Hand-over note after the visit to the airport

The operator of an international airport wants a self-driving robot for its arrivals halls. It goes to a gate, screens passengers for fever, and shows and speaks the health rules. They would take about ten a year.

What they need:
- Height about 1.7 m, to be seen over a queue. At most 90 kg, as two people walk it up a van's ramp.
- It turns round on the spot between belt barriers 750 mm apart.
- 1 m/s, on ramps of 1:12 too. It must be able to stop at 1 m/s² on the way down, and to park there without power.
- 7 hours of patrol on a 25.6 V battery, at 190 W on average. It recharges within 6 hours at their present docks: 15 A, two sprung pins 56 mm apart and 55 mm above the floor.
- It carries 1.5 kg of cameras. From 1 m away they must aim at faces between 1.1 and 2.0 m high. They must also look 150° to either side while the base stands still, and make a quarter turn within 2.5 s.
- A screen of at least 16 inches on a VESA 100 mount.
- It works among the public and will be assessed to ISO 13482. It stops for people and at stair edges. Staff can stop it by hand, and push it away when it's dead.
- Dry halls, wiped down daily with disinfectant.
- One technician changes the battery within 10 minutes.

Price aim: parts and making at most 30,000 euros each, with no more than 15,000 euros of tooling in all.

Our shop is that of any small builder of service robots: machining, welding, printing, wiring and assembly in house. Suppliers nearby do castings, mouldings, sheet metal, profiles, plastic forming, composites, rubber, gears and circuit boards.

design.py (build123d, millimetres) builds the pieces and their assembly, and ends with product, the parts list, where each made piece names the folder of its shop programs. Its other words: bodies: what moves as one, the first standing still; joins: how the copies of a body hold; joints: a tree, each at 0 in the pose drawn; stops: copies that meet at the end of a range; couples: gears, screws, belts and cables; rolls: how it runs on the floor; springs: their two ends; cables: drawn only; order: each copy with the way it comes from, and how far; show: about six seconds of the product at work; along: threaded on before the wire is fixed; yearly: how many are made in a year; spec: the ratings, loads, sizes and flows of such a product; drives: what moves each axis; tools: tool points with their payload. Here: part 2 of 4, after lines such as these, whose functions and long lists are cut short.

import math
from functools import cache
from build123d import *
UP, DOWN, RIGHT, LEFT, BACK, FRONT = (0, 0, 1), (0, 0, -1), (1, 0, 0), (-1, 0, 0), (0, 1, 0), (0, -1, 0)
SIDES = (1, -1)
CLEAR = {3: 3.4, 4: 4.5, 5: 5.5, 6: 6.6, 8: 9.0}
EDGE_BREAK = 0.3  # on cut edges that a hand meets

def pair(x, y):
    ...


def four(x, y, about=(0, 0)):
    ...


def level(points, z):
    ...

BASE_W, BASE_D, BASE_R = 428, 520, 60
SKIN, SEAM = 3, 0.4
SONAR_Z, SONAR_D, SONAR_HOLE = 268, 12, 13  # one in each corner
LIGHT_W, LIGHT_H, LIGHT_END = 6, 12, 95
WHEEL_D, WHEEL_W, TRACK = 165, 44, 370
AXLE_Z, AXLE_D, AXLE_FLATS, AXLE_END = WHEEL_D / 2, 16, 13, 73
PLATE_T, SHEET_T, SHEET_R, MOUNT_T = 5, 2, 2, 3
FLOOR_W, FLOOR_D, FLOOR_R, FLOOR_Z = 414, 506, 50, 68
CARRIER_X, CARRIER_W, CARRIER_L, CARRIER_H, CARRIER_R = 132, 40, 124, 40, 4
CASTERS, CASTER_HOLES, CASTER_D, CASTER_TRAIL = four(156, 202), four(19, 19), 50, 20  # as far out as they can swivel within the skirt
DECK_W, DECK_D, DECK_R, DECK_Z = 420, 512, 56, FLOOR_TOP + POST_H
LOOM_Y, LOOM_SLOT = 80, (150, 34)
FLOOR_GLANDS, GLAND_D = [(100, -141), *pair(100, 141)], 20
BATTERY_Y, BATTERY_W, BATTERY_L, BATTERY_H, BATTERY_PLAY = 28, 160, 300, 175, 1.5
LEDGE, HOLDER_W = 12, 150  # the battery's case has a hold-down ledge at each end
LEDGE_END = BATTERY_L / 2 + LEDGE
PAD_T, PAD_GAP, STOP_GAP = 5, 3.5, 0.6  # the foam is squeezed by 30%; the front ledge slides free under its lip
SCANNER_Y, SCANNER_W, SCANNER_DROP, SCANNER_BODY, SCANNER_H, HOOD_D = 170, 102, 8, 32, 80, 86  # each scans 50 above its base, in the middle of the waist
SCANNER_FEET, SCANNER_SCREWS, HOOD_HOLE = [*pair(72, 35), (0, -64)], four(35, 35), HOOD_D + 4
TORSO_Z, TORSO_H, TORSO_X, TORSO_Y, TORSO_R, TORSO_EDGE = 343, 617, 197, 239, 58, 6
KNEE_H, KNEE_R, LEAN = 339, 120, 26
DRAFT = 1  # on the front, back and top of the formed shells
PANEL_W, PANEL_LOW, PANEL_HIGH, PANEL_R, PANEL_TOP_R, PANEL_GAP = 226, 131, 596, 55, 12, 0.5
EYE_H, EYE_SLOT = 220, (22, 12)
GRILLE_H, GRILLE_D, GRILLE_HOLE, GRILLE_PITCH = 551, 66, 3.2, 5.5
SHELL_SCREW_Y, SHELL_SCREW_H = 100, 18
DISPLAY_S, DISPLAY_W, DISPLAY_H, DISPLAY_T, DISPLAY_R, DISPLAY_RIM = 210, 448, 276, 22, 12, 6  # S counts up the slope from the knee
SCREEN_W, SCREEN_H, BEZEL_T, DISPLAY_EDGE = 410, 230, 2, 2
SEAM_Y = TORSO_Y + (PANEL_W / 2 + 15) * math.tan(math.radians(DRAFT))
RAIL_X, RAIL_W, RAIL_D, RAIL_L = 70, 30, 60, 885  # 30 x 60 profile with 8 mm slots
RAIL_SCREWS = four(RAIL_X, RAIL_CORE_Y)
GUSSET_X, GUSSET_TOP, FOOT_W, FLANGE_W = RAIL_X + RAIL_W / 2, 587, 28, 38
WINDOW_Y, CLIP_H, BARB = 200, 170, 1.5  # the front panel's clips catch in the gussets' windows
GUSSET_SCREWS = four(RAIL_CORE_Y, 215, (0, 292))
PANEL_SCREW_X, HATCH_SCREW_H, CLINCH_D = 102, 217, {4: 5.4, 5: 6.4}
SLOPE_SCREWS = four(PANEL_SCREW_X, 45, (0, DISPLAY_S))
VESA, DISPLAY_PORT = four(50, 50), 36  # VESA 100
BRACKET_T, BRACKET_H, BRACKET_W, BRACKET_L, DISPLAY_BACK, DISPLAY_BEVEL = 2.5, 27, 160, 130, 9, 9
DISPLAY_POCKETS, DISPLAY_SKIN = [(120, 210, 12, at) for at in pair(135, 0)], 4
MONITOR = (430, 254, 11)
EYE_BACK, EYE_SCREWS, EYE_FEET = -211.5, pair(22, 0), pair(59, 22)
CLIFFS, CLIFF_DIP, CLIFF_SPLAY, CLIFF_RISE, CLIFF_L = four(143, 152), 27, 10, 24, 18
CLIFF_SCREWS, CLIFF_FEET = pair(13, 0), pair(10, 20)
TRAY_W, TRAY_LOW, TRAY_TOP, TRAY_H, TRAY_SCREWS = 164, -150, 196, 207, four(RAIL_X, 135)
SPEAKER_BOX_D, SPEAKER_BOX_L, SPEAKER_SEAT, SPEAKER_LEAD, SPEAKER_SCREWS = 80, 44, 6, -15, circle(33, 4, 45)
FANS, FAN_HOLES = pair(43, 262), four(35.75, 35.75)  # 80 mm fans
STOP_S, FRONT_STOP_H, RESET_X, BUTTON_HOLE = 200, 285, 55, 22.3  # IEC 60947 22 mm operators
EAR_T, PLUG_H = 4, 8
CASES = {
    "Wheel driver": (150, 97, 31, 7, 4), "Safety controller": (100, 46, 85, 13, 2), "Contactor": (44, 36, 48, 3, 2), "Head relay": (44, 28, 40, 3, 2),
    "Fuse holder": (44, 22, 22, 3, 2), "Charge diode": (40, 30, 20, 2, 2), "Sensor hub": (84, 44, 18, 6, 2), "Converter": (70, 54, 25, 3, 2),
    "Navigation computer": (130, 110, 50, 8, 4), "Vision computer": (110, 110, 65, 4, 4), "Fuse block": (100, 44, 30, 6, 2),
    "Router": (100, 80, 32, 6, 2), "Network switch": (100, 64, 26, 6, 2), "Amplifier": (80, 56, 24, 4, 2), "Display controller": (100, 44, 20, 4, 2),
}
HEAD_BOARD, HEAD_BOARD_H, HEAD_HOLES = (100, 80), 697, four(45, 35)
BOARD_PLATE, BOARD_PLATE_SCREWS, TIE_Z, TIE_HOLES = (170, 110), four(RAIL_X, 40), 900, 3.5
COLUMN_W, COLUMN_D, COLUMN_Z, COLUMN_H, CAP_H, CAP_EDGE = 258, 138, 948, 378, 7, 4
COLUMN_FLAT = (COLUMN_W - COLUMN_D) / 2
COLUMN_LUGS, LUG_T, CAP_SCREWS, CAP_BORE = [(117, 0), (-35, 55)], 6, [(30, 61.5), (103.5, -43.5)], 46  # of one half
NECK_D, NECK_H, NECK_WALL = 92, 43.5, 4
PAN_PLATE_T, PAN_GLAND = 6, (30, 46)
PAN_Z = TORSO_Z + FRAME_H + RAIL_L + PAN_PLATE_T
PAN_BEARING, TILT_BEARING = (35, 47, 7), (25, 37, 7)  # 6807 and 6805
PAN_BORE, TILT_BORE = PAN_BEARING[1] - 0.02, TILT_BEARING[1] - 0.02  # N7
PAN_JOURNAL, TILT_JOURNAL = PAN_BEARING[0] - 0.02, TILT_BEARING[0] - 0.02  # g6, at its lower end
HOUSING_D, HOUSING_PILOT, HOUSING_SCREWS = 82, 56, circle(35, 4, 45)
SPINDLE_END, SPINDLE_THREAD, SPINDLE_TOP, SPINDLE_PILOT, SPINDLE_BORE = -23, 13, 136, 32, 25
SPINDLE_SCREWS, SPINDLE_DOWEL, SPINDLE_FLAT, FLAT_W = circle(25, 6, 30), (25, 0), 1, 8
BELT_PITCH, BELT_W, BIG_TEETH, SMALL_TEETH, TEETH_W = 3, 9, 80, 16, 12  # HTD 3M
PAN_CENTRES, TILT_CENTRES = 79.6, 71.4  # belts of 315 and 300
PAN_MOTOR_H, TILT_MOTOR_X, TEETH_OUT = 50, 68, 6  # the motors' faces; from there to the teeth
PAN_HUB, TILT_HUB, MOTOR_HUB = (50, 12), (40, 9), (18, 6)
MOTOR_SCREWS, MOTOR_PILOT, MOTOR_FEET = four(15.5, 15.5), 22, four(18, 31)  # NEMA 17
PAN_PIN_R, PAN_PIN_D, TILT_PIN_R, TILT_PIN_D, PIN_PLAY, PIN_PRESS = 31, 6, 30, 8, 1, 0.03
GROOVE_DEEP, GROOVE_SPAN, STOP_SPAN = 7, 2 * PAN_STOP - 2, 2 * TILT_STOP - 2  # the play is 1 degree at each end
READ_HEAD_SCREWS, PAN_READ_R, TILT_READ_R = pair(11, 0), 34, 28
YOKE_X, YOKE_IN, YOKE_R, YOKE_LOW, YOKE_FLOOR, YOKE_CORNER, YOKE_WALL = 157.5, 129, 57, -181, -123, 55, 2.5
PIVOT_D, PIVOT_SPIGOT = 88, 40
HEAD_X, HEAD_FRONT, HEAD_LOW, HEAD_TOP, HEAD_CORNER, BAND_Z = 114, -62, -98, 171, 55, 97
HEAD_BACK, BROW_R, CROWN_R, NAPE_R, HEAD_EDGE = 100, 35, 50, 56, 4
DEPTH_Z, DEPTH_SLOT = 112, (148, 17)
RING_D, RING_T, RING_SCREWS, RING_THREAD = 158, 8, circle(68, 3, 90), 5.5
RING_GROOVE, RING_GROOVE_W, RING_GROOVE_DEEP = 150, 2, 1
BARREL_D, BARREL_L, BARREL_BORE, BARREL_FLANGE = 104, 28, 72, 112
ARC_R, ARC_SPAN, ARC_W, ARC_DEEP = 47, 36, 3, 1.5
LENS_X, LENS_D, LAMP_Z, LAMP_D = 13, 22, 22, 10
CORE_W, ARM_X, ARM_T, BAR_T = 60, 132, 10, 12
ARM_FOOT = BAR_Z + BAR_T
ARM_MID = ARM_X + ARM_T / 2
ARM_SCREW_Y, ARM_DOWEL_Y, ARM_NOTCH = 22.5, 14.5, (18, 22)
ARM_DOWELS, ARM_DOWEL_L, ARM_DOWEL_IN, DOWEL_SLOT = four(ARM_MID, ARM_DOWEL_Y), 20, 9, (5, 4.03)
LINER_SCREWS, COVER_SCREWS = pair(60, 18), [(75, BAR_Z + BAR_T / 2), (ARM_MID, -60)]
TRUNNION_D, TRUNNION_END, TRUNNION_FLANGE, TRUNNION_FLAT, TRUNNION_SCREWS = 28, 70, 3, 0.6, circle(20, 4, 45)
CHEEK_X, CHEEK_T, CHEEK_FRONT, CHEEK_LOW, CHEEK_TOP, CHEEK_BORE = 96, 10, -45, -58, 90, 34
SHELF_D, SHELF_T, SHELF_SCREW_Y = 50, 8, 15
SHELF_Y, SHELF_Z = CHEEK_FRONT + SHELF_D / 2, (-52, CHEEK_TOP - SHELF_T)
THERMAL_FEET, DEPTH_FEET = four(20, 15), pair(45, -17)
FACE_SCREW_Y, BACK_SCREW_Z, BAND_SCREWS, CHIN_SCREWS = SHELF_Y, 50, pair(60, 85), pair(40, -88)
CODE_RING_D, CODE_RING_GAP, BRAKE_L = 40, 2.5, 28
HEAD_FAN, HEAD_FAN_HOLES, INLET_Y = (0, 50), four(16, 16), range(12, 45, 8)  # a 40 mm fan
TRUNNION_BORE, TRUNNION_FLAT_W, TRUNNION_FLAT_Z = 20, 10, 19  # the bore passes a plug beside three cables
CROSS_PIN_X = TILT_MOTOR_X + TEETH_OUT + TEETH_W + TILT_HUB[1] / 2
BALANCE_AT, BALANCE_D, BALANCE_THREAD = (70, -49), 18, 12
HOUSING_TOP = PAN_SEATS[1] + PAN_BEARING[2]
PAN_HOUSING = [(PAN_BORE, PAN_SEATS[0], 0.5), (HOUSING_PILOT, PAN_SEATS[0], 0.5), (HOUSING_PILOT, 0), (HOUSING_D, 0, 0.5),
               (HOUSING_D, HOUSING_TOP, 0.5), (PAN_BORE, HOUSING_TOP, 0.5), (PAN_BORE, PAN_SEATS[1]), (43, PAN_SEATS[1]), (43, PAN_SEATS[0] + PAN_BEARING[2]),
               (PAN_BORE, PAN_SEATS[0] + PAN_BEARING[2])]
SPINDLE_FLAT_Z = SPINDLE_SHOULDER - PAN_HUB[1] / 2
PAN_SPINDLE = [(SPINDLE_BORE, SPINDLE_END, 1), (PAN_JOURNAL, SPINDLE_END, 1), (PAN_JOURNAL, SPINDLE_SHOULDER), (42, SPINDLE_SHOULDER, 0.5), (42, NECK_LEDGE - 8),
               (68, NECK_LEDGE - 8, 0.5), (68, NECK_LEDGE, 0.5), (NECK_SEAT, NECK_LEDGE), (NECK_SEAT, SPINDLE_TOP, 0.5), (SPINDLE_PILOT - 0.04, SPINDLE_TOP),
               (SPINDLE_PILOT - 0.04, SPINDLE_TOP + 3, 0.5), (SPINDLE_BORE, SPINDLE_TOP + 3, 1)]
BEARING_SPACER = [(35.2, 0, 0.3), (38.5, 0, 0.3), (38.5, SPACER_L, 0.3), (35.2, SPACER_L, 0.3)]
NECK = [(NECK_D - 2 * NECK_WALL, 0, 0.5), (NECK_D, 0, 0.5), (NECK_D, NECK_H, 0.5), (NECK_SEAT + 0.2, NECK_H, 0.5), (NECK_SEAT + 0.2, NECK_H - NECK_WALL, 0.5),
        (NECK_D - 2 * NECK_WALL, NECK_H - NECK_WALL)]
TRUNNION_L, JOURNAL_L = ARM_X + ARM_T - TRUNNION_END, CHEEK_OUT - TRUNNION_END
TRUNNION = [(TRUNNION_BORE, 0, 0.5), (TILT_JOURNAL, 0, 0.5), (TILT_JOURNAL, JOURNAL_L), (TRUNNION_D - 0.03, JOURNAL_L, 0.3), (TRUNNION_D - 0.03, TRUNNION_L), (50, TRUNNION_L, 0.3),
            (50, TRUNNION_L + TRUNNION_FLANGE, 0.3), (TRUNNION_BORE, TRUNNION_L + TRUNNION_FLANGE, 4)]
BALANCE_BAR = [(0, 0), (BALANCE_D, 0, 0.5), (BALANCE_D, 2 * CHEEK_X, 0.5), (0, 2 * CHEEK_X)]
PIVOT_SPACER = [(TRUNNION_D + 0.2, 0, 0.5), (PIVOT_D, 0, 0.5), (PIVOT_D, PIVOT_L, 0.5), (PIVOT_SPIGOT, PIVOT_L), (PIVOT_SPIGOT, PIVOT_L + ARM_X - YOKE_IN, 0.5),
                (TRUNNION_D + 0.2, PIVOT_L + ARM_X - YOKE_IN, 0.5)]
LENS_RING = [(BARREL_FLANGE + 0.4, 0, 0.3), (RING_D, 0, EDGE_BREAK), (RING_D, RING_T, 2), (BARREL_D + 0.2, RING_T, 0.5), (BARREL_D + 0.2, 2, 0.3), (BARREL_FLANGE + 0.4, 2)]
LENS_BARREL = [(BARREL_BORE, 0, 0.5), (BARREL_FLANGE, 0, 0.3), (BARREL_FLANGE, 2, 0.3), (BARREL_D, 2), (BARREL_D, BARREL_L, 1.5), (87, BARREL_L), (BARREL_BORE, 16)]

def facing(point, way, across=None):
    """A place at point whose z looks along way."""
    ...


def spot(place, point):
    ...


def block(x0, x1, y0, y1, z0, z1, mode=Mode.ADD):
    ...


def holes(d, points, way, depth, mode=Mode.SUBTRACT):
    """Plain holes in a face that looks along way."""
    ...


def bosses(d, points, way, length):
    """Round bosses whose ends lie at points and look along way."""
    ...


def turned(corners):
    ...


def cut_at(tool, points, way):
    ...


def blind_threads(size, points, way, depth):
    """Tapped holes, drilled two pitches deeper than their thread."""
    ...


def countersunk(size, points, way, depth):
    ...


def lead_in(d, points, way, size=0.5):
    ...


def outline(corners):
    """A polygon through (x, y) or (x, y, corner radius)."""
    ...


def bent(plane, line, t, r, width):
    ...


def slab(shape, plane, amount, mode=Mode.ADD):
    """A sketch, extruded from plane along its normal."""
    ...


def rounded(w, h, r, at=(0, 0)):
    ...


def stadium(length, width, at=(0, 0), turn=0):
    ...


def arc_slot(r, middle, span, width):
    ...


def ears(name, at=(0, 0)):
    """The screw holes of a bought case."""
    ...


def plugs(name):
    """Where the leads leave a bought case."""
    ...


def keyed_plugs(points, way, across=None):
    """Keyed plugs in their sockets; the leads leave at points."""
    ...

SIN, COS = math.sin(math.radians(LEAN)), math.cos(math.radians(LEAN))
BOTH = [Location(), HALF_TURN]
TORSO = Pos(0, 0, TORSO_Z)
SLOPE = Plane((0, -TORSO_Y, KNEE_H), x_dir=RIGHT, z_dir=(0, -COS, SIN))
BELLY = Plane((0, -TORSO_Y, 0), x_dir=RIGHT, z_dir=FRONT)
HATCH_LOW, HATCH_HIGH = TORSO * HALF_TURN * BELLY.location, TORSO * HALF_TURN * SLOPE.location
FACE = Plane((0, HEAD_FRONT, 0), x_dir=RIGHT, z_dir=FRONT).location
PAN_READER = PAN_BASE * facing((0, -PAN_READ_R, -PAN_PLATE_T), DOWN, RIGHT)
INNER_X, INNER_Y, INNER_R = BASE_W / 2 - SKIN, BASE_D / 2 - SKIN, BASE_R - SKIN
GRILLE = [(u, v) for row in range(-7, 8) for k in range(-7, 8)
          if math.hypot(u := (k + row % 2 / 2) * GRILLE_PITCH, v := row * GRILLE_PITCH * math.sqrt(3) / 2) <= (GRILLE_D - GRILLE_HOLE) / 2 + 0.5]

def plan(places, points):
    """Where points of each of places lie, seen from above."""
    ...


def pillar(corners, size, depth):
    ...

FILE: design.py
def torso_body(wall=0, start=SEAM / 2, below=0):
    """Half of the torso from x = start outward, or the room that lies wall inside it."""
    taper = math.tan(math.radians(DRAFT))
    grow = SEAM_Y - TORSO_Y - start * taper - wall
    y, knee, high = TORSO_Y + grow, KNEE_H + grow * math.tan(math.radians(LEAN / 2)), TORSO_H + 12
    top = y - (high - knee) * SIN / COS
    side = outline([(-y, -below), (y, -below), (y, knee, KNEE_R + grow), (top, high), (-top, high), (-y, knee, KNEE_R + grow)])

    def on_flank(shape):
        return 1 < shape.center().Z < TORSO_H

    with BuildPart() as part:
        slab(side, Plane.YZ.offset(start), TORSO_X - wall - start)
        draft([f for f in part.faces() if abs(f.normal_at().X) < 0.5 and on_flank(f)], Plane.YZ.offset(start), DRAFT)
        fillet(part.faces().sort_by(Axis.X)[-1].edges().filter_by(on_flank), TORSO_R - wall)
        split(bisect_by=Plane((TORSO_X, 0, TORSO_H - wall), z_dir=(taper, 0, 1)), keep=Keep.BOTTOM)
        fillet([e for e in part.faces().sort_by(Axis.Z)[-1].edges() if e.center().X > start + 1], TORSO_EDGE - wall)
    return part.part


def panel_window():
    x, low, high = PANEL_W / 2 + PANEL_GAP, PANEL_LOW - PANEL_GAP, PANEL_HIGH + PANEL_GAP
    return outline([(-x, low, PANEL_R + PANEL_GAP), (x, low, PANEL_R + PANEL_GAP), (x, high, PANEL_TOP_R), (-x, high, PANEL_TOP_R)])


def column_window():
    return stadium(COLUMN_W + 2 * PANEL_GAP, COLUMN_D + 2 * PANEL_GAP)


def make_torso_shell():
    """The same piece serves left and right."""
    with BuildPart() as part:
        add(torso_body())
        add(torso_body(SKIN, -2, 5), mode=Mode.SUBTRACT)
        slab(panel_window(), Plane.XZ.offset(-BASE_D / 2), BASE_D, Mode.SUBTRACT)
        slab(column_window(), Plane.XY.offset(TORSO_H - 10), 20, Mode.SUBTRACT)
        holes(GRILLE_HOLE, [(TORSO_X, u, GRILLE_H + v) for u, v in GRILLE], RIGHT, SKIN)
        holes(CLEAR[4], [(TORSO_X, s * SHELL_SCREW_Y, SHELL_SCREW_H) for s in SIDES], RIGHT, SKIN)
    return part.part


def knee_panel():
    """The sheet that fills the window in the torso's front or back."""
    run = (PANEL_HIGH - KNEE_H) / COS
    with BuildPart() as part:
        bent(Plane.YZ, [(run * SIN - TORSO_Y, PANEL_HIGH), (-TORSO_Y, KNEE_H), (-TORSO_Y, PANEL_LOW)], SKIN, KNEE_R - SKIN, PANEL_W)
        corners = part.edges().filter_by(lambda e: abs(e.length - SKIN) < 0.01).sort_by(Axis.Z)
        fillet(corners[:2], PANEL_R)
        fillet(corners[-2:], PANEL_TOP_R + 2)
        holes(CLEAR[5], [spot(SLOPE.location, p) for p in SLOPE_SCREWS], SLOPE.z_dir, SKIN)
    return part.part


def make_front_panel():
    behind_display = SLOPE.location * Pos(0, DISPLAY_S)
    with BuildPart() as part:
        add(knee_panel())
        slab(stadium(*EYE_SLOT, (0, EYE_H)), BELLY, -SKIN, Mode.SUBTRACT)
        holes(BUTTON_HOLE, [spot(BELLY.location, (0, FRONT_STOP_H))], FRONT, SKIN)
        holes(14, [spot(behind_display, p) for p in VESA], SLOPE.z_dir, SKIN)  # for the driver
        holes(DISPLAY_PORT, [behind_display.position], SLOPE.z_dir, SKIN)
    return part.part


def make_panel_clip():
    """Bonded behind the front panel; its barb catches in the gusset's window, and lets go at a firm pull."""
    face, catch = -0.1, TORSO_Y - SKIN - WINDOW_Y
    section = [(face, 0), (face, catch), (BARB, catch + BARB), (BARB, catch + 2.5), (-1.5, catch + 9), (face - 4, catch + 9), (face - 4, 3, 2), (-24, 3), (-24, 0)]
    with BuildPart() as part:
        slab(outline(section), Plane.XY.offset(-10), 20)
    return part.part


def make_rear_hatch():
    with BuildPart() as part:
        add(knee_panel())
        holes(CLEAR[5], [spot(BELLY.location, p) for p in pair(PANEL_SCREW_X, HATCH_SCREW_H)], FRONT, SKIN)
        holes(BUTTON_HOLE, [spot(SLOPE.location, (x, STOP_S)) for x in (0, RESET_X)], SLOPE.z_dir, SKIN)
        for x, h in FANS:
            holes(5.2, [spot(BELLY.location, (x + u, h + v)) for u, v in FAN_HOLES], FRONT, SKIN)
            for v in range(-28, 29, 8):
                slab(stadium(2 * round(math.sqrt(36**2 - v**2)), 4, (x, h + v)), BELLY, -SKIN, Mode.SUBTRACT)
    return part.part


def make_speaker_box():
    """Bonded behind the grille; its slotted arm ties the top of the shell to the mast."""
    reach, y = TORSO_X - SKIN - RAIL_X, RAIL_D / 2
    with BuildPart() as part:
        bosses(SPEAKER_BOX_D, [(0, 0, 0)], UP, SPEAKER_BOX_L)
        holes(SPEAKER_BOX_D - 5, [(0, 0, 0)], UP, SPEAKER_BOX_L - 4)
        bosses(10, level(SPEAKER_SCREWS, -SPEAKER_SEAT), UP, SPEAKER_BOX_L - SPEAKER_SEAT)
        holes(2.3, level(SPEAKER_SCREWS, -SPEAKER_SEAT), UP, 11)
        block(y, y + 8, -11, 11, -SPEAKER_BOX_L, -reach - 11)
        slab(outline([(y, -SPEAKER_BOX_L), (0, -SPEAKER_BOX_L), (y, -100)]), Plane.XZ.offset(-2), 4)
        slab(stadium(CLEAR[5] + 4, CLEAR[5], (0, -reach), 90), Plane.YZ.offset(y), 8, Mode.SUBTRACT)
        holes(6, [(SPEAKER_LEAD, 0, -SPEAKER_BOX_L)], DOWN, 4)
    return part.part


def make_display_bracket():
    x, z = BRACKET_W / 2 - BRACKET_T, BRACKET_H - BRACKET_T
    with BuildPart() as part:
        bent(Plane.XZ, [(1 - PANEL_W / 2, 0), (-x, 0), (-x, z), (x, z), (x, 0), (PANEL_W / 2 - 1, 0)], BRACKET_T, BRACKET_T, BRACKET_L)
        holes(CLEAR[5], [(u, v - DISPLAY_S, 0) for u, v in SLOPE_SCREWS], DOWN, BRACKET_T)
        holes(CLEAR[4], level(VESA, BRACKET_H), UP, BRACKET_T)
        holes(DISPLAY_PORT, [(0, 0, BRACKET_H)], UP, BRACKET_T)
    return part.part


def display_opening(gap=0):
    return rounded(DISPLAY_W - 2 * (DISPLAY_RIM + gap), DISPLAY_H - 2 * (DISPLAY_RIM + gap), DISPLAY_R - DISPLAY_RIM - gap)


def make_display_case():
    with BuildPart() as part:
        slab(rounded(DISPLAY_W, DISPLAY_H, DISPLAY_R), Plane.XY, DISPLAY_T)
        chamfer(part.edges().group_by(Axis.Z)[0], DISPLAY_BEVEL)
        fillet(part.edges().group_by(Axis.Z)[-1], DISPLAY_EDGE)
        slab(display_opening(), Plane.XY.offset(DISPLAY_BACK), DISPLAY_T, Mode.SUBTRACT)
        for pocket in DISPLAY_POCKETS:
            slab(rounded(*pocket), Plane.XY.offset(DISPLAY_SKIN), DISPLAY_BACK, Mode.SUBTRACT)
        holes(5, level(VESA, 0), DOWN, DISPLAY_BACK)
        holes(DISPLAY_PORT, [(0, 0, 0)], DOWN, DISPLAY_BACK)
    return part.part


def make_display_bezel():
    with BuildPart() as part:
        slab(display_opening(0.3), Plane.XY, BEZEL_T)
        slab(rounded(SCREEN_W + 0.6, SCREEN_H + 0.6, 1), Plane.XY, BEZEL_T, Mode.SUBTRACT)
    return part.part


# ---- Column and pan drive
def other_half():
    """What lies beyond the column's two seams."""
    x, y, far = COLUMN_FLAT, SEAM / 2, COLUMN_W
    return outline([(SEAM + x, -far), (SEAM + x, y), (SEAM - x, y), (SEAM - x, far), (-far, far), (-far, -far)])


def make_column_half():
    """One round side and one flat; two of them close the column. With its cap off, each lifts out of the torso and draws off sideways."""
    r, lug = COLUMN_D / 2, PAN_Z - COLUMN_Z
    with BuildPart() as part:
        with BuildSketch():
            SlotOverall(COLUMN_W, COLUMN_D)
            SlotOverall(COLUMN_W - 2 * SKIN, COLUMN_D - 2 * SKIN, mode=Mode.SUBTRACT)
            add(other_half(), mode=Mode.SUBTRACT)
        extrude(amount=COLUMN_H)
        inner = r - SKIN
        tongue = [(10, inner + 1), (1, inner + 1), (1, inner - 0.3), (-5, inner - 0.6), (-5, inner - 2.4), (10, inner - 2.4)]
        slab(outline([(x - COLUMN_FLAT, y) for x, y in tongue]), Plane.XY, COLUMN_H - 5)
        (x0, y0), (x1, y1) = COLUMN_LUGS
        block(x0 - 6, COLUMN_W / 2 - 2, y0 - 8, y0 + 8, lug, lug + LUG_T)
        block(x1 - 8, x1 + 8, y1 - 6, r - 2, lug, lug + LUG_T)
        holes(CLEAR[4], level(COLUMN_LUGS, lug), DOWN, LUG_T)
        bosses(10, level(CAP_SCREWS, COLUMN_H), UP, 12)
        holes(4, level(CAP_SCREWS, COLUMN_H), UP, 9)
    return part.part


def make_column_cap():
    """In two like halves, which slide out from under the neck."""
    with BuildPart() as part:
        slab(stadium(COLUMN_W, COLUMN_D), Plane.XY, CAP_H)
        fillet(part.edges().group_by(Axis.Z)[-1], CAP_EDGE)
        slab(stadium(COLUMN_W - 2 * SKIN, COLUMN_D - 2 * SKIN), Plane.XY, CAP_H - SKIN, Mode.SUBTRACT)
        holes(CAP_BORE, [(0, 0, CAP_H)], UP, CAP_H)
        block(-COLUMN_FLAT, COLUMN_W / 2 - 8, 26, 28, 0, CAP_H - 1)  # ribs
        block(COLUMN_FLAT + 2, COLUMN_FLAT + 4, 2 - COLUMN_D / 2, COLUMN_D / 2 - 2, 0, CAP_H - 1)
        slab(other_half(), Plane.XY, CAP_H, Mode.SUBTRACT)
        bosses(10, level(CAP_SCREWS, CAP_H - 2), UP, CAP_H - 2)
        countersunk(3, level(CAP_SCREWS, CAP_H), UP, CAP_H)
    return part.part


def make_pan_plate():
    with BuildPart() as part:
        slab(stadium(COLUMN_W - 12, COLUMN_D - 12), Plane.XY, PAN_PLATE_T)
        threads = plan(BOTH, COLUMN_LUGS) + plan([Pos(PAN_CENTRES, 0)], MOTOR_FEET)
        for d, points in (
            (HOUSING_PILOT + 0.3, [(0, 0)]), (CLEAR[8], RAIL_SCREWS), (CLEAR[5], HOUSING_SCREWS), (4, threads),
            (3, plan([PAN_READER], READ_HEAD_SCREWS)), (GLAND_D, [PAN_GLAND]),
        ):
            holes(d, level(points, 0), DOWN, PAN_PLATE_T)
    return part.part


def make_pan_housing():
    """The ends of its groove stop the pin in the pulley."""
    with BuildPart() as part:
        add(turned(PAN_HOUSING))
        slab(arc_slot(PAN_PIN_R, -90, GROOVE_SPAN, PAN_PIN_D + PIN_PLAY), Plane.XY.offset(HOUSING_TOP), -GROOVE_DEEP, Mode.SUBTRACT)
        blind_threads(5, level(HOUSING_SCREWS, 0), DOWN, 10)
    return part.part


def make_pan_spindle():
    radius, middle = PAN_BEARING[0] / 2, SPINDLE_FLAT_Z
    with BuildPart() as part:
        add(turned(PAN_SPINDLE))
        block(-radius, radius, SPINDLE_FLAT - radius, -radius - 1, middle - FLAT_W / 2, middle + FLAT_W / 2, Mode.SUBTRACT)
        holes(4, level(SPINDLE_SCREWS, SPINDLE_TOP), UP, 12)
        holes(4 - PIN_PRESS, [(*SPINDLE_DOWEL, SPINDLE_TOP)], UP, 12)
    return part.part


def make_bearing_spacer():
    return turned(BEARING_SPACER)


def make_neck():
    return turned(NECK)


def make_motor_plate():
    """Its slots let the belt be tensioned."""
    with BuildPart() as part:
        slab(rounded(50, 76, 4), Plane.XY, MOUNT_T)
        holes(MOTOR_PILOT + 0.4, [(0, 0, 0)], DOWN, MOUNT_T)
        holes(CLEAR[3], level(MOTOR_SCREWS, 0), DOWN, MOUNT_T)
        for at in MOTOR_FEET:
            slab(stadium(7.5, CLEAR[4], at), Plane.XY, MOUNT_T, Mode.SUBTRACT)
    return part.part


# ---- Yoke
def make_yoke_crossbar():
    """A reamed hole locates each arm by its back dowel. The front dowel squares it in a slot, which takes up the scatter of their distance."""
    with BuildPart() as part:
        block(-ARM_X - ARM_T, ARM_X + ARM_T, -CORE_W / 2, CORE_W / 2, 0, BAR_T)
        for d, points in (
            (SPINDLE_PILOT, [(0, 0)]), (CLEAR[4], SPINDLE_SCREWS), (CLEAR[5], four(ARM_MID, ARM_SCREW_Y)),
            (4, [*ARM_DOWELS[2:], SPINDLE_DOWEL]), (3, LINER_SCREWS),
        ):
            holes(d, level(points, 0), DOWN, BAR_T)
        for at in ARM_DOWELS[:2]:
            slab(stadium(*DOWEL_SLOT, at, 90), Plane.XY, BAR_T, Mode.SUBTRACT)
        lead_in(SPINDLE_PILOT, [(0, 0, 0)], DOWN)
        blind_threads(3, [(s * COVER_SCREWS[0][0], CORE_W / 2, BAR_T / 2) for s in SIDES], BACK, 9)
    return part.part


def make_yoke_arm():
    """Its milled foot stands it square on the crossbar, and so sets the two trunnions in line."""
    seat, deep = 4 - PIN_PRESS, ARM_DOWEL_IN + 1
    with BuildPart() as part:
        with BuildSketch(Plane.YZ):
            Circle(CORE_W / 2)
            Rectangle(CORE_W, -ARM_FOOT, align=(Align.CENTER, Align.MAX))
        extrude(amount=ARM_T / 2, both=True)
        slab(rounded(ARM_NOTCH[0], 2 * ARM_NOTCH[1], 6, (0, ARM_FOOT)), Plane.YZ.offset(-ARM_T), 2 * ARM_T, Mode.SUBTRACT)  # the cables' way
        holes(TRUNNION_D, [(ARM_T / 2, 0, 0)], RIGHT, ARM_T)
        lead_in(TRUNNION_D, [(ARM_T / 2, 0, 0)], RIGHT)
        holes(4, [(ARM_T / 2, y, z) for y, z in TRUNNION_SCREWS], RIGHT, ARM_T)
        blind_threads(5, [(0, s * ARM_SCREW_Y, ARM_FOOT) for s in SIDES], DOWN, 15)
        cut_at(turned([(0, 0), (seat, 0), (seat, -deep), (3.8, -deep), (3.8, -deep - 0.5), (0, -deep - 1.6)]), [(0, s * ARM_DOWEL_Y, ARM_FOOT) for s in SIDES], DOWN)
        for s in SIDES:
            blind_threads(3, [(0, s * CORE_W / 2, COVER_SCREWS[1][1])], (0, s, 0), 9)
    return part.part

def make_trunnion():
    """The cross hole pins the pulley on the drive side; the flat sets the encoder ring on the idle side."""
    radius, middle = TILT_BEARING[0] / 2, TRUNNION_FLAT_Z
    with BuildPart() as part:
        add(turned(TRUNNION))
        block(-radius, radius, TRUNNION_FLAT - radius, -radius - 1, middle - TRUNNION_FLAT_W / 2, middle + TRUNNION_FLAT_W / 2, Mode.SUBTRACT)
        holes(4, [(radius, 0, CROSS_PIN_X - TRUNNION_END)], RIGHT, 2 * radius)
        holes(CLEAR[4], level(TRUNNION_SCREWS, TRUNNION_L), DOWN, TRUNNION_FLANGE)
    return part.part


def make_pivot_spacer():
    return turned(PIVOT_SPACER)


def yoke_side(wall):
    return stadium(YOKE_R - YOKE_LOW - 2 * wall, 2 * (YOKE_R - wall), (0, (YOKE_R + YOKE_LOW) / 2), 90)


def yoke_opening(grow):
    x, z, r = YOKE_IN + grow, YOKE_FLOOR - grow, YOKE_CORNER + grow
    return outline([(-x, 100), (-x, z, r), (x, z, r), (x, 100)])


def clipped_bosses(d, points, way, length, within):
    with BuildPart() as part:
        bosses(d, points, way, length)
        add(within, mode=Mode.INTERSECT)
    return part.part


def yoke_cover(side):
    within = extrude(Plane.YZ * yoke_side(1), amount=YOKE_X, both=True)
    with BuildPart() as part:
        slab(yoke_side(0), Plane.YZ.offset(side * SEAM / 2), side * (YOKE_X - SEAM / 2))
        fillet(part.faces().sort_by(Axis.X)[-1 if side > 0 else 0].edges(), 3)
        slab(yoke_side(YOKE_WALL), Plane.YZ, side * (YOKE_X - YOKE_WALL), Mode.SUBTRACT)
        slab(yoke_opening(0), Plane.XZ.offset(-100), 200, Mode.SUBTRACT)
        holes(NECK_D + 1, [(0, 0, YOKE_LOW - 1)], DOWN, 35)
        screws = [(side * x, CORE_W / 2, z) for x, z in COVER_SCREWS]
        add(clipped_bosses(10, screws, FRONT, 40, within))
        holes(CLEAR[3], screws, FRONT, 4)
        holes(6.4, [(x, y + 4, z) for x, y, z in screws], FRONT, 40)
    return part.part


def make_right_yoke_cover():
    return yoke_cover(1)


def make_left_yoke_cover():
    return yoke_cover(-1)


def make_yoke_liner():
    """Closes the inner faces of the yoke."""
    with BuildPart() as part:
        slab(yoke_opening(YOKE_WALL), Plane.XZ.offset(-100), 200)
        slab(yoke_opening(0), Plane.XZ.offset(-100), 200, Mode.SUBTRACT)
        slab(yoke_side(YOKE_WALL + 0.25), Plane.YZ.offset(-YOKE_X), 2 * YOKE_X, Mode.INTERSECT)
        holes(PIVOT_SPIGOT + 0.4, [(YOKE_X, 0, 0)], RIGHT, 2 * YOKE_X)
        bosses(10, level(LINER_SCREWS, YOKE_FLOOR), UP, YOKE_FLOOR - ARM_FOOT)
        countersunk(3, level(LINER_SCREWS, YOKE_FLOOR), UP, YOKE_FLOOR - ARM_FOOT)
    return part.part


# ---- Head
def cheek(side):
    """A side plate of the cradle, from its inner face outward."""
    way, outer, back = (side, 0, 0), side * CHEEK_T, HEAD_BACK - SKIN
    with BuildPart() as part:
        slab(outline([(CHEEK_FRONT, CHEEK_LOW, 4), (back, CHEEK_LOW, 14), (back, CHEEK_TOP, 6), (CHEEK_FRONT, CHEEK_TOP, 4)]), Plane.YZ, outer)
        slab(rounded(100, 28, 8, (25, 57)), Plane.YZ, outer, Mode.SUBTRACT)
        holes(CHEEK_BORE, [(outer, 0, 0)], way, CHEEK_T)
        holes(TILT_BORE, [(outer, 0, 0)], way, TILT_BEARING[2])
        lead_in(TILT_BORE, [(outer, 0, 0)], way)
        holes(CLEAR[4], [(outer, SHELF_Y + s * SHELF_SCREW_Y, z + SHELF_T / 2) for z in SHELF_Z for s in SIDES] + [(outer, *BALANCE_AT)], way, CHEEK_T)
        blind_threads(4, [(outer / 2, FACE_SCREW_Y, CHEEK_TOP)], UP, 10)
        blind_threads(3, [(outer / 2, back, BACK_SCREW_Z)], BACK, 9)
    return part.part


def make_drive_cheek():
    with BuildPart() as part:
        add(cheek(1))
        slab(arc_slot(TILT_PIN_R, -90, STOP_SPAN, TILT_PIN_D + PIN_PLAY), Plane.YZ, CHEEK_T, Mode.SUBTRACT)
        holes(4, [(0, TILT_CENTRES + u, v) for u, v in MOTOR_FEET], LEFT, CHEEK_T)
    return part.part


def make_idle_cheek():
    with BuildPart() as part:
        add(cheek(-1))
        slab(rounded(48, 70, 8, (58, -7)), Plane.YZ, -CHEEK_T, Mode.SUBTRACT)
        holes(3, [(0, u, TILT_READ_R) for u, _ in READ_HEAD_SCREWS], RIGHT, CHEEK_T)
    return part.part


def make_camera_shelf():
    """Drilled for either camera."""
    with BuildPart() as part:
        block(-CHEEK_X, CHEEK_X, -SHELF_D / 2, SHELF_D / 2, 0, SHELF_T)
        holes(CLEAR[3], level(THERMAL_FEET + DEPTH_FEET, 0), DOWN, SHELF_T)
        for s in SIDES:
            blind_threads(4, [(s * CHEEK_X, v * SHELF_SCREW_Y, SHELF_T / 2) for v in SIDES], (s, 0, 0), 12)
    return part.part


def make_balance_bar():
    """Ties the cheeks at the back, and brings the head's centre of mass to 12 from the tilt axis."""
    return pillar(BALANCE_BAR, 4, BALANCE_THREAD)


@cache
def head_body(wall):
    """The head below its band, or the room that lies wall inside it."""
    x, y0, y1, z0, z1 = HEAD_X - wall, HEAD_FRONT + wall, HEAD_BACK - wall, HEAD_LOW + wall, BAND_Z + wall
    with BuildPart() as part:
        slab(outline([(-x, z0, HEAD_CORNER - wall), (x, z0, HEAD_CORNER - wall), (x, z1), (-x, z1)]), Plane.XZ.offset(-y1), y1 - y0)
        if wall < HEAD_EDGE:
            fillet([e for e in part.edges() if e.center().Z < z1 - 1 and e.bounding_box().size.Y < 1], HEAD_EDGE - wall)
        nape = outline([(y0 - 5, z0 - 0.1), (y1 + 0.1, z0 - 0.1, NAPE_R - wall), (y1 + 0.1, z1 + 5), (y0 - 5, z1 + 5)])
        slab(nape, Plane.YZ.offset(-YOKE_X), 2 * YOKE_X, Mode.INTERSECT)
    return part.part


def head_half(side):
    with BuildPart() as part:
        add(head_body(0))
        add(head_body(SKIN), mode=Mode.SUBTRACT)
        split(bisect_by=Plane((0, side * SEAM / 4, 0), z_dir=(0, side, 0)))
        holes(TRUNNION_D + 3, [(YOKE_X, 0, 0)], RIGHT, 2 * YOKE_X)
    return part.part


def make_head_front():
    chin = [(x, -SEAM / 4, z) for x, z in CHIN_SCREWS]
    with BuildPart() as part:
        add(head_half(-1))
        holes(BARREL_BORE + 2, [FACE.position], FRONT, SKIN)
        holes(CLEAR[3], [spot(FACE, p) for p in RING_SCREWS], FRONT, SKIN)
        for s in SIDES:
            block(s * (CHEEK_X - 1), s * (HEAD_X - 1), FACE_SCREW_Y - 9, FACE_SCREW_Y + 9, CHEEK_TOP, CHEEK_TOP + 4)
        holes(CLEAR[4], [(s * (CHEEK_X + CHEEK_T / 2), FACE_SCREW_Y, CHEEK_TOP) for s in SIDES], DOWN, 4)
        for x, y, z in chin:
            block(x - 5, x + 5, y, y - 12, HEAD_LOW + 1, z + 5)
        holes(4, chin, BACK, 9)
    return part.part


def make_head_back():
    """Its fan draws air in at the underside and over the cameras."""
    chin = [(x, -SEAM / 4, z) for x, z in CHIN_SCREWS]
    with BuildPart() as part:
        add(head_half(1))
        add(clipped_bosses(15, chin, FRONT, HEAD_BACK, head_body(1)))
        for s in SIDES:  # lips behind the seam
            lip = [(HEAD_X - 1, 6), (HEAD_X - 1, 1), (HEAD_X - SKIN - 0.25, 1), (HEAD_X - SKIN - 0.25, -5), (HEAD_X - SKIN - 2, -5), (HEAD_X - SKIN - 2, 6)]
            slab(outline([(s * x, y) for x, y in lip]), Plane.XY.offset(20), 55)
        split(bisect_by=Plane((0, -6, 0), z_dir=BACK))
        holes(CLEAR[3], chin, FRONT, 5)
        holes(6.4, [(x, y + 5, z) for x, y, z in chin], FRONT, HEAD_BACK)
        holes(CLEAR[3], [(x, HEAD_BACK, z) for x, z in BAND_SCREWS + pair(CHEEK_X + CHEEK_T / 2, BACK_SCREW_Z)], BACK, SKIN)
        holes(CLEAR[3], [(HEAD_FAN[0] + u, HEAD_BACK, HEAD_FAN[1] + v) for u, v in HEAD_FAN_HOLES], BACK, SKIN)
        for v in range(-15, 16, 6):
            slab(stadium(2 * round(math.sqrt(18.5**2 - v**2)), 4, (HEAD_FAN[0], HEAD_FAN[1] + v)), Plane.XZ.offset(-HEAD_BACK), SKIN, Mode.SUBTRACT)
        for y in INLET_Y:
            slab(stadium(56, 4, (0, y)), Plane.XY.offset(HEAD_LOW - 1), SKIN + 2, Mode.SUBTRACT)
    return part.part


def make_sensor_band():
    inner = HEAD_BACK - SKIN

    def side(wall):
        y0, y1, z0, z1 = HEAD_FRONT + wall, HEAD_BACK - wall, BAND_Z - wall, HEAD_TOP - wall
        return outline([(y0, z0), (y1, z0), (y1, z1, CROWN_R - wall), (y0, z1, BROW_R - wall)])

    with BuildPart() as part:
        slab(side(0), Plane.YZ.offset(-HEAD_X), 2 * HEAD_X)
        fillet([e for e in part.edges() if e.center().Z > BAND_Z + 1 and abs(e.center().X) > 1], HEAD_EDGE)
        slab(side(SKIN), Plane.YZ.offset(SKIN - HEAD_X), 2 * (HEAD_X - SKIN), Mode.SUBTRACT)
        slab(stadium(*DEPTH_SLOT, (0, DEPTH_Z)), Plane(FACE), -SKIN, Mode.SUBTRACT)
        for s in SIDES:  # lips that locate it in the shells
            lip = [(HEAD_X - 1, 5), (HEAD_X - 1, 1), (HEAD_X - SKIN - 0.25, 1), (HEAD_X - SKIN - 0.25, -4), (HEAD_X - SKIN - 2, -4), (HEAD_X - SKIN - 2, 5)]
            for y, length in ((HEAD_FRONT + 6, 22), (5, 85)):
                slab(outline([(s * x, BAND_Z + z) for x, z in lip]), Plane.XZ.offset(-y), -length)
        for x, z in BAND_SCREWS:
            block(x - 6, x + 6, inner, inner - 8, z - 6, BAND_Z + 10)
        holes(4, [(x, inner, z) for x, z in BAND_SCREWS], BACK, 8)
    return part.part


def make_lens_ring():
    with BuildPart() as part:
        add(turned(LENS_RING))
        with Locations((0, 0, RING_T - RING_GROOVE_DEEP)):
            add(sleeve(RING_GROOVE - RING_GROOVE_W, RING_GROOVE + RING_GROOVE_W, RING_GROOVE_DEEP), mode=Mode.SUBTRACT)
        chamfer(part.edges(Select.LAST).group_by(Axis.Z)[-1], EDGE_BREAK)
        blind_threads(3, level(RING_SCREWS, 0), DOWN, RING_THREAD)
    return part.part


def make_lens_barrel():
    with BuildPart() as part:
        add(turned(LENS_BARREL))
        for middle in (90, -90):
            slab(arc_slot(ARC_R, middle, ARC_SPAN, ARC_W), Plane.XY.offset(BARREL_L), -ARC_DEEP, Mode.SUBTRACT)
            chamfer(part.edges(Select.LAST).group_by(Axis.Z)[-1], EDGE_BREAK)
    return part.part


# ---- Bought pieces
@cache
def sleeve(bore, d, length):
    return turned([(bore, 0), (d, 0), (d, length), (bore, length)])


def hexagon(across, z, amount, mode=Mode.ADD):
    with BuildSketch(Plane.XY.offset(z)) as sketch:
        RegularPolygon(across / 2, 6, major_radius=False)
    extrude(sketch.sketch, amount=amount, mode=mode)


def screw(size, length, head, key, top):
    with BuildPart() as part:
        add(turned([(0, -length), (size, -length, 0.1 * size), *head, (0, top)]))
        hexagon(key, top, -0.4 * size, Mode.SUBTRACT)
    return part.part


@cache
def cap_screw(size, length):
    d, key = {3: (5.5, 2.5), 4: (7, 3), 5: (8.5, 4), 6: (10, 5), 8: (13, 6)}[size]
    return screw(size, length, [(size, 0), (d, 0), (d, size, 0.1 * size)], key, size)


@cache
def button_screw(size, length):
    d, top, key = 1.9 * size, 0.55 * size, {3: 2, 4: 2.5, 5: 3}[size]
    return screw(size, length, [(size, 0), (d, 0), (d, 0.15 * top), (0.85 * d, 0.6 * top), (0.5 * d, top)], key, top)


@cache
def flat_screw(size, length):
    return screw(size, length, [(size, -0.62 * size), (2.24 * size, 0)], {3: 2, 4: 2.5}[size], 0)


@cache
def set_screw(size, length):
    return screw(size, length, [(size, 0)], size / 2, 0)


@cache
def tapping_screw(size, length):
    d, top = 1.9 * size, 0.83 * size
    with BuildPart() as part:
        add(turned([(0, -length), (0.2 * size, -length), (size, 0.8 * size - length), (size, 0), (d, 0), (d, 0.55 * top), (0.65 * d, top), (0, top)]))
        for u, v in ((0.45, 0.1), (0.1, 0.45)):
            block(-u * size, u * size, -v * size, v * size, top, top / 2, Mode.SUBTRACT)
    return part.part


@cache
def standoff(size, length):
    """A hexagon spacer with a stud below and a tapped hole above."""
    with BuildPart() as part:
        hexagon({3: 5.5, 4: 7}[size], 0, length)
        bosses(size, [(0, 0, 0)], UP, size + 2)
        holes(size, [(0, 0, length)], UP, min(length - 2, 10))
    return part.part


def insert(size, length):
    return turned([(size, 0), (size + 1, 0), (size + 1, -length), (size, -length)])


def clinch_nut(size):
    shank, d = CLINCH_D[size], {4: 7.9, 5: 8.7}[size]
    return turned([(size, -0.9), (shank, -0.9), (shank, 0), (d, 0), (d, 2), (size, 2)])


def dowel(d, length):
    return turned([(0, 0), (d, 0, 0.4), (d, length, 0.4), (0, length)])


def grommet(panel, bore=17):
    """Its barb catches behind the panel."""
    neck, barb = GLAND_D + 0.2, GLAND_D + 1.4
    return turned([(bore, -panel - 2), (GLAND_D - 1, -panel - 2), (barb, -panel - 0.1), (neck, -panel - 0.1), (neck, 0), (GLAND_D + 4, 0), (GLAND_D + 4, 1.5), (bore, 1.5)])


def cable_grip():
    with BuildPart() as part:
        add(grommet(MOUNT_T, 0))
        holes(4.1, level(four(TIE_HOLES, TIE_HOLES), 1.5), UP, 10)
    return part.part


def loom_grommet():
    length, width = LOOM_SLOT
    with BuildPart() as part:
        for grow, z, height in ((4, 0, 1.5), (0.2, -PLATE_T - 0.1, PLATE_T + 0.1), (1.4, -PLATE_T - 1.6, 1.5)):
            slab(stadium(length + grow, width + grow), Plane.XY.offset(z), height)
        slab(stadium(length - 3, width - 3), Plane.XY.offset(2), -10, Mode.SUBTRACT)
    return part.part


def battery_pad():
    with BuildPart() as part:
        slab(rounded(80, LEDGE - 4, 2), Plane.XY, -PAD_T)
    return part.part


def slot_nut():
    with BuildPart() as part:
        block(-10, 10, -6, 6, 0, -4.3)
        block(-10, 10, -3.9, 3.9, 0, 1.5)
        holes(5, [(0, 0, 1.5)], UP, 6)
    return part.part


def bearing(sizes):
    bore, d, width = sizes
    return sleeve(bore, bore + 3.8, width), sleeve(bore + 4.2, d, width)


RELEASE_ARM = (0, 72, -26)


def motor_axle():
    """With the stator, and the brake's housing and release arm."""
    with BuildPart() as part:
        add(turned([(0, -AXLE_END), (AXLE_D, -AXLE_END, 0.5), (AXLE_D, -29), (96, -29, 1), (96, -23), (AXLE_D, -23), (AXLE_D, -12), (110, -12), (110, 10), (0, 10)]))
        block(-6, 6, 40, RELEASE_ARM[1], -29, -23)
        for s in SIDES:
            block(-AXLE_D, AXLE_D, s * AXLE_FLATS / 2, s * AXLE_D, -AXLE_END, CARRIER_W - AXLE_END, Mode.SUBTRACT)
    return part.part


def motor_drum():
    return turned([(AXLE_D + 0.1, -21), (130, -21, 2), (130, 20, 2), (0, 20), (0, 11), (112, 11), (112, -13), (AXLE_D + 0.1, -13)])


def tyre():
    with BuildPart() as part:
        with BuildSketch(Plane.XZ):
            add(outline([(65, -WHEEL_W / 2), (WHEEL_D / 2, -WHEEL_W / 2, 9), (WHEEL_D / 2, WHEEL_W / 2, 9), (65, WHEEL_W / 2)]))
        revolve(axis=Axis.Z)
    return part.part


CASTER_PLATE_T = 4


def caster_plate():
    with BuildPart() as part:
        slab(rounded(50, 50, 5), Plane.XY.offset(FLOOR_Z), -CASTER_PLATE_T)
        add(turned([(0, 52), (16, 52), (16, 55.95), (10, 55.95), (10, 59.05), (34, 59.05), (34, FLOOR_Z - 1), (0, FLOOR_Z - 1)]))
        holes(CLEAR[5], level(CASTER_HOLES, FLOOR_Z), UP, CASTER_PLATE_T)
    return part.part


def caster_fork():
    axle = CASTER_D / 2
    with BuildPart() as part:
        slab(outline([(-14, 59), (16, 59), (CASTER_TRAIL + 9, axle - 7, 6), (CASTER_TRAIL - 9, axle - 7, 6)]), Plane.YZ.offset(-13), 26)
        block(-10.5, 10.5, -50, 50, 0, 56, Mode.SUBTRACT)
        bosses(32, [(0, 0, 59)], UP, 3)
        holes(10.1, [(0, 0, 59)], UP, 3)
        bosses(6, [(14, CASTER_TRAIL, axle)], RIGHT, 28)
    return part.part


def caster_wheel():
    return turned([(6.1, -10.3), (CASTER_D, -10.3, 3), (CASTER_D, 10.3, 3), (6.1, 10.3)])


BATTERY_PLUGS = [(x, BATTERY_L / 2 + PLUG_H, 135) for x in (-60, -35, -10, 35, 60)]  # plus, CAN, and three for minus


def battery():
    end = BATTERY_L / 2
    with BuildPart() as part:
        block(-BATTERY_W / 2, BATTERY_W / 2, -end, end, 0, BATTERY_H)
        fillet(part.edges(), 4)
        slab(outline([(s * LEDGE_END, z, 3) for s, z in ((-1, 0), (1, 0), (1, LEDGE), (-1, LEDGE))]), Plane.YZ.offset(-HOLDER_W / 2), HOLDER_W)
        bent(Plane.XY.offset(75), [(56, end - 2), (56, end + 42), (-56, end + 42), (-56, end - 2)], 8, 8, 20)  # the handle
        keyed_plugs(BATTERY_PLUGS, BACK)
    return part.part


@cache
def case(name):
    length, width, height, _, _ = CASES[name]
    with BuildPart() as part:
        slab(rounded(length + 24, width, 3), Plane.XY, EAR_T)
        slab(rounded(length, width, 4), Plane.XY, height)
        for y in range(24, width // 2 - 4, 5):  # cooling fins
            for s in SIDES:
                block(-length, length, s * y, s * (y + 2.5), height, height - 6, Mode.SUBTRACT)
        holes(CLEAR[4], level(ears(name), 0), DOWN, EAR_T)
        keyed_plugs(plugs(name), UP)
    return part.part


SONAR_PLUG, CLIFF_PLUG, SCANNER_PLUGS = (0, -20 - PLUG_H, SONAR_Z), (0, 0, -PLUG_H), [(SCANNER_W / 2 + PLUG_H, y, 5) for y in (-30, -10)]


def ultrasonic_sensor():
    """Its adhesive collar takes the curve of the corner, and its face lies flush with the outside."""
    with BuildPart() as part:
        bosses(22, [(0, 0, SONAR_Z)], BACK, 20)
        holes(2 * INNER_R, [(0, -INNER_R, DECK_Z)], UP, 40, Mode.INTERSECT)
        bosses(SONAR_D, [(0, SKIN - 0.4, SONAR_Z)], BACK, 2 * SKIN)
        keyed_plugs([SONAR_PLUG], FRONT)
    return part.part


def cliff_sensor():
    with BuildPart() as part:
        slab(rounded(34, 16, 2), Plane.XY, CLIFF_L)
        holes(6, level(pair(4, 0), CLIFF_L), UP, 1)
        holes(3, level(CLIFF_SCREWS, 0), DOWN, 7)
        keyed_plugs([CLIFF_PLUG], DOWN)
    return part.part


def laser_scanner():
    with BuildPart() as part:
        slab(rounded(SCANNER_W, SCANNER_W, 12), Plane.XY, SCANNER_BODY)
        add(turned([(0, SCANNER_BODY), (HOOD_D, SCANNER_BODY), (HOOD_D - 6, SCANNER_H, 2), (0, SCANNER_H)]))
        holes(4, level(SCANNER_SCREWS, 0), DOWN, 7)
        keyed_plugs(SCANNER_PLUGS, RIGHT, BACK)
    return part.part


def light_strip(end):
    with BuildPart() as part:
        with BuildSketch():
            RectangleRounded(2 * INNER_X, 2 * INNER_Y, INNER_R)
            RectangleRounded(2 * (INNER_X - LIGHT_W), 2 * (INNER_Y - LIGHT_W), INNER_R - LIGHT_W, mode=Mode.SUBTRACT)
        extrude(amount=LIGHT_H / 2, both=True)
        split(bisect_by=Plane((0, -end, 0), z_dir=FRONT))
    return part.part


def obstacle_camera():
    with BuildPart() as part:
        slab(rounded(60, 24, 4), Plane.XY, 24)
        holes(7, level(pair(5, 0), 24), UP, 1)
        holes(3, level(EYE_SCREWS, 0), DOWN, 7)
        keyed_plugs([(0, 0, -PLUG_H)], DOWN)
    return part.part


def speaker():
    with BuildPart() as part:
        add(turned([(0, -30), (40, -30), (40, -18), (30, -18), (54, 0), (74, 0), (74, 2), (52, 2), (18, -10), (0, -7)]))
        holes(3.2, level(SPEAKER_SCREWS, 2), UP, 2)
    return part.part


def antenna():
    with BuildPart() as part:
        slab(rounded(90, 16, 2), Plane.XY, 1.5)
    return part.part


def fan(size, depth, mounts, pilot):
    with BuildPart() as part:
        slab(rounded(size, size, size / 20), Plane.XY, -depth)
        holes(0.95 * size, [(0, 0, 0)], UP, depth)
        bosses(0.425 * size, [(0, 0, -2)], UP, depth - 2)
        with PolarLocations(0.3375 * size, 7):
            with Locations((0, 0, -0.52 * depth)):
                Box(0.29 * size, 0.8 * depth, 1.2, rotation=(50, 0, 0))
        holes(pilot, level(mounts, 0), UP, depth)
    return part.part


def operator(head):
    """A 22 mm panel operator: what shows, and its threaded barrel."""
    return turned([(0, -16), (22, -16, 0.5), (22, 0), *head])


def stop_button():
    return operator([(30, 0), (30, 7, 1), (20, 7), (20, 12), (40, 12, 1), (40, 22, 4), (0, 24)])


def switch_knob():
    with BuildPart() as part:
        add(operator([(44, 0), (44, 6, 1.5), (0, 6)]))
        slab(stadium(40, 10, turn=90), Plane.XY.offset(6), 14)
    return part.part


def reset_button():
    return operator([(30, 0), (30, 10, 1), (22, 10), (22, 9), (0, 9)])


def release_handle():
    with BuildPart() as part:
        add(operator([(30, 0), (30, 4, 1), (10, 4), (10, 14), (0, 14)]))
        slab(stadium(42, 12), Plane.XY.offset(14), 8)
    return part.part


SWITCH_PLUGS = [(x, 0, -45 - PLUG_H) for x in (-15, 0, 15)]
BUTTON_PLUGS = level(pair(9, 0), -45 - PLUG_H)


def contact_body(size, leads):
    with BuildPart() as part:
        slab(rounded(size, size, 4), Plane.XY, -45)
        holes(22, [(0, 0, 0)], UP, 15)
        keyed_plugs(leads, DOWN)
    return part.part


MONITOR_PLUGS = level(pair(8, 0), -PLUG_H)


def monitor():
    w, h, t = MONITOR
    with BuildPart() as part:
        slab(rounded(w, h, 2), Plane.XY, t)
        slab(rounded(SCREEN_W, SCREEN_H, 1), Plane.XY.offset(t), BEZEL_T)
        keyed_plugs(MONITOR_PLUGS, DOWN)
    return part.part


STEPPER_PLUG, BRAKE_PLUG = (0, 21.15 + PLUG_H, -33), (0, 21.15 + PLUG_H, -54)


def stepper(brake=0):
    with BuildPart() as part:
        block(-21.15, 21.15, -21.15, 21.15, 0, -40 - brake)
        chamfer(part.edges().filter_by(Axis.Z), 4)
        bosses(MOTOR_PILOT, [(0, 0, 2)], UP, 2)
        holes(5.05, [(0, 0, 2)], UP, 36)
        holes(3, level(MOTOR_SCREWS, 0), UP, 4.5)
        keyed_plugs([STEPPER_PLUG, BRAKE_PLUG] if brake else [STEPPER_PLUG], BACK)
    return part.part


def stepper_shaft():
    with BuildPart() as part:
        add(turned([(0, -33.9), (5, -33.9), (5, 24, 0.4), (0, 24)]))
        block(-3, 3, -2, -3, 9, 24, Mode.SUBTRACT)
    return part.part


def tip_radius(teeth):
    return teeth * BELT_PITCH / math.pi / 2 - 0.38


def pulley(teeth, bore, hub, boss=None):
    """Teeth from z = 0, the hub above them, and a boss or flange below."""
    with BuildPart() as part:
        with BuildSketch():
            Circle(tip_radius(teeth))
            with PolarLocations(tip_radius(teeth) - 0.3, teeth):
                Circle(0.9, mode=Mode.SUBTRACT)
        extrude(amount=TEETH_W)
        bosses(hub[0], [(0, 0, TEETH_W + hub[1])], UP, hub[1])
        if boss:
            bosses(boss[0], [(0, 0, 0)], UP, boss[1])
        holes(bore, [(0, 0, 30)], UP, 40)
    return part.part


def on_hub(hub):
    return 0, -hub[0] / 2, TEETH_W + hub[1] / 2


def motor_pulley():
    with BuildPart() as part:
        add(pulley(SMALL_TEETH, 5.02, MOTOR_HUB, (MOTOR_HUB[0], 1)))
        holes(3, [on_hub(MOTOR_HUB)], FRONT, MOTOR_HUB[0] / 2)
    return part.part


def pan_pulley():
    with BuildPart() as part:
        add(pulley(BIG_TEETH, 35.02, PAN_HUB, (38.5, PAN_MOTOR_H + TEETH_OUT - HOUSING_TOP)))
        holes(6, [on_hub(PAN_HUB)], FRONT, PAN_HUB[0] / 2)
        holes(PAN_PIN_D - PIN_PRESS, [(0, -PAN_PIN_R, 0)], DOWN, TEETH_W)
    return part.part


def tilt_pulley():
    with BuildPart() as part:
        add(pulley(BIG_TEETH, 25.02, TILT_HUB))
        holes(4 - PIN_PRESS, [on_hub(TILT_HUB)], FRONT, TILT_HUB[0])
        holes(TILT_PIN_D - PIN_PRESS, [(TILT_PIN_R, 0, 0)], DOWN, TEETH_W)
    return part.part


def belt(centres):
    """Round the big pulley at the origin and the small one at x = centres; without its teeth"""

    def loop(grow):
        big, small = tip_radius(BIG_TEETH) + grow, tip_radius(SMALL_TEETH) + grow
        c = (big - small) / centres
        s = math.sqrt(1 - c * c)
        with BuildSketch() as sketch:
            Circle(big)
            with Locations((centres, 0)):
                Circle(small)
            Polygon((big * c, -big * s), (centres + small * c, -small * s), (centres + small * c, small * s), (big * c, big * s), align=None)
        return sketch.sketch

    with BuildPart() as part:
        slab(loop(1.3), Plane.XY.offset((TEETH_W - BELT_W) / 2), BELT_W)
        slab(loop(0.02), Plane.XY, TEETH_W, Mode.SUBTRACT)
    return part.part


def locknut():
    with BuildPart() as part:
        add(turned([(PAN_JOURNAL, 0), (52, 0, 1), (52, 9, 3), (PAN_JOURNAL, 9)]))
        with PolarLocations(26, 4):
            Box(4, 5, 20, mode=Mode.SUBTRACT)
    return part.part


def pan_encoder_ring():
    return turned([(35.05, 0), (52, 0), (52, 6), (38.5, 6), (38.5, 8), (35.05, 8)])


def tilt_encoder_ring():
    with BuildPart() as part:
        add(sleeve(25.05, CODE_RING_D, 10))
        holes(4, [(0, -CODE_RING_D / 2, 5)], FRONT, CODE_RING_D / 2)
    return part.part


READER_PLUG = (0, 0, 12 + PLUG_H)


def read_head():
    with BuildPart() as part:
        slab(rounded(30, 14, 2), Plane.XY, 3)
        block(-7, 7, -7, 7, 0, 12)
        holes(CLEAR[3], level(READ_HEAD_SCREWS, 0), DOWN, 3)
        keyed_plugs([READER_PLUG], UP)
    return part.part


THERMAL_FACE, THERMAL_PLUG, DEPTH_PLUG = HEAD_FRONT - 14, (-18, 30 + PLUG_H, 15), (-20, -28 + PLUG_H, DEPTH_Z)
THERMAL_WINDOWS = [*pair(LENS_X, 0), (0, LAMP_Z), (0, -LAMP_Z)]
DEPTH_FACE, DEPTH_WINDOWS = HEAD_FRONT + SKIN + 0.5, [(-34, DEPTH_Z), (6, DEPTH_Z), (31, DEPTH_Z)]
THERMAL_SCREWS = [(x, SHELF_Y + y, SHELF_Z[0] + SHELF_T) for x, y in THERMAL_FEET]
DEPTH_SCREWS = [(x, SHELF_Y + y, CHEEK_TOP) for x, y in DEPTH_FEET]


def thermal_camera():
    with BuildPart() as part:
        slab(rounded(68, 68, 6), Plane.XZ.offset(-30), 82)
        bosses(BARREL_BORE - 1, [(0, THERMAL_FACE, 0)], FRONT, 25)
        block(-28, 28, CHEEK_FRONT, CHEEK_FRONT + SHELF_D, SHELF_Z[0] + SHELF_T, -30)
        for d, windows in ((LENS_D, THERMAL_WINDOWS[:2]), (LAMP_D, THERMAL_WINDOWS[2:])):
            holes(d, [(x, THERMAL_FACE, z) for x, z in windows], FRONT, 3)
        holes(3, THERMAL_SCREWS, DOWN, 8)
        keyed_plugs([THERMAL_PLUG], BACK)
    return part.part


def depth_camera():
    with BuildPart() as part:
        slab(rounded(152, 26, 10, (0, DEPTH_Z)), Plane.XZ.offset(28), -DEPTH_FACE - 28)
        block(-52, 52, CHEEK_FRONT, -29, CHEEK_TOP, DEPTH_Z - 10)
        holes(LAMP_D, [(x, DEPTH_FACE, z) for x, z in DEPTH_WINDOWS], FRONT, 3)
        holes(3, DEPTH_SCREWS, DOWN, 8)
        keyed_plugs([DEPTH_PLUG], BACK)
    return part.part


def window(d):
    return turned([(0, -3), (d - 0.1, -3), (d - 0.1, -1.5), (0.6 * d, -0.4), (0, 0)])


def at_each(points, way, piece, frame=Location()):
    return [frame * facing(p, way) * piece for p in points]


def on_each(places, points, way, piece):
    return [place * facing(p, way) * piece for place in places for p in points]


# Slot nuts and their screws: a point on a rail's face, and the way that the face looks
GUSSET_FIXINGS = [((s * GUSSET_X, y, h), (s, 0, 0)) for s in SIDES for y, h in GUSSET_SCREWS]
TRAY_FIXINGS = [((x, s * RAIL_D / 2, TRAY_H + h), (0, s, 0)) for s in SIDES for x, h in TRAY_SCREWS]
BOARD_FIXINGS = [((x, -RAIL_D / 2, HEAD_BOARD_H + h), FRONT) for x, h in BOARD_PLATE_SCREWS]
SPEAKER_FIXINGS = [((s * RAIL_X, RAIL_D / 2, GRILLE_H), BACK) for s in SIDES]

CLINCH_PLACES = [place * facing((x, v, -SKIN - SHEET_T), DOWN) for place, points in (
    (TORSO * SLOPE.location, SLOPE_SCREWS), (HATCH_HIGH, SLOPE_SCREWS), (HATCH_LOW, pair(PANEL_SCREW_X, HATCH_SCREW_H))) for x, v in points]
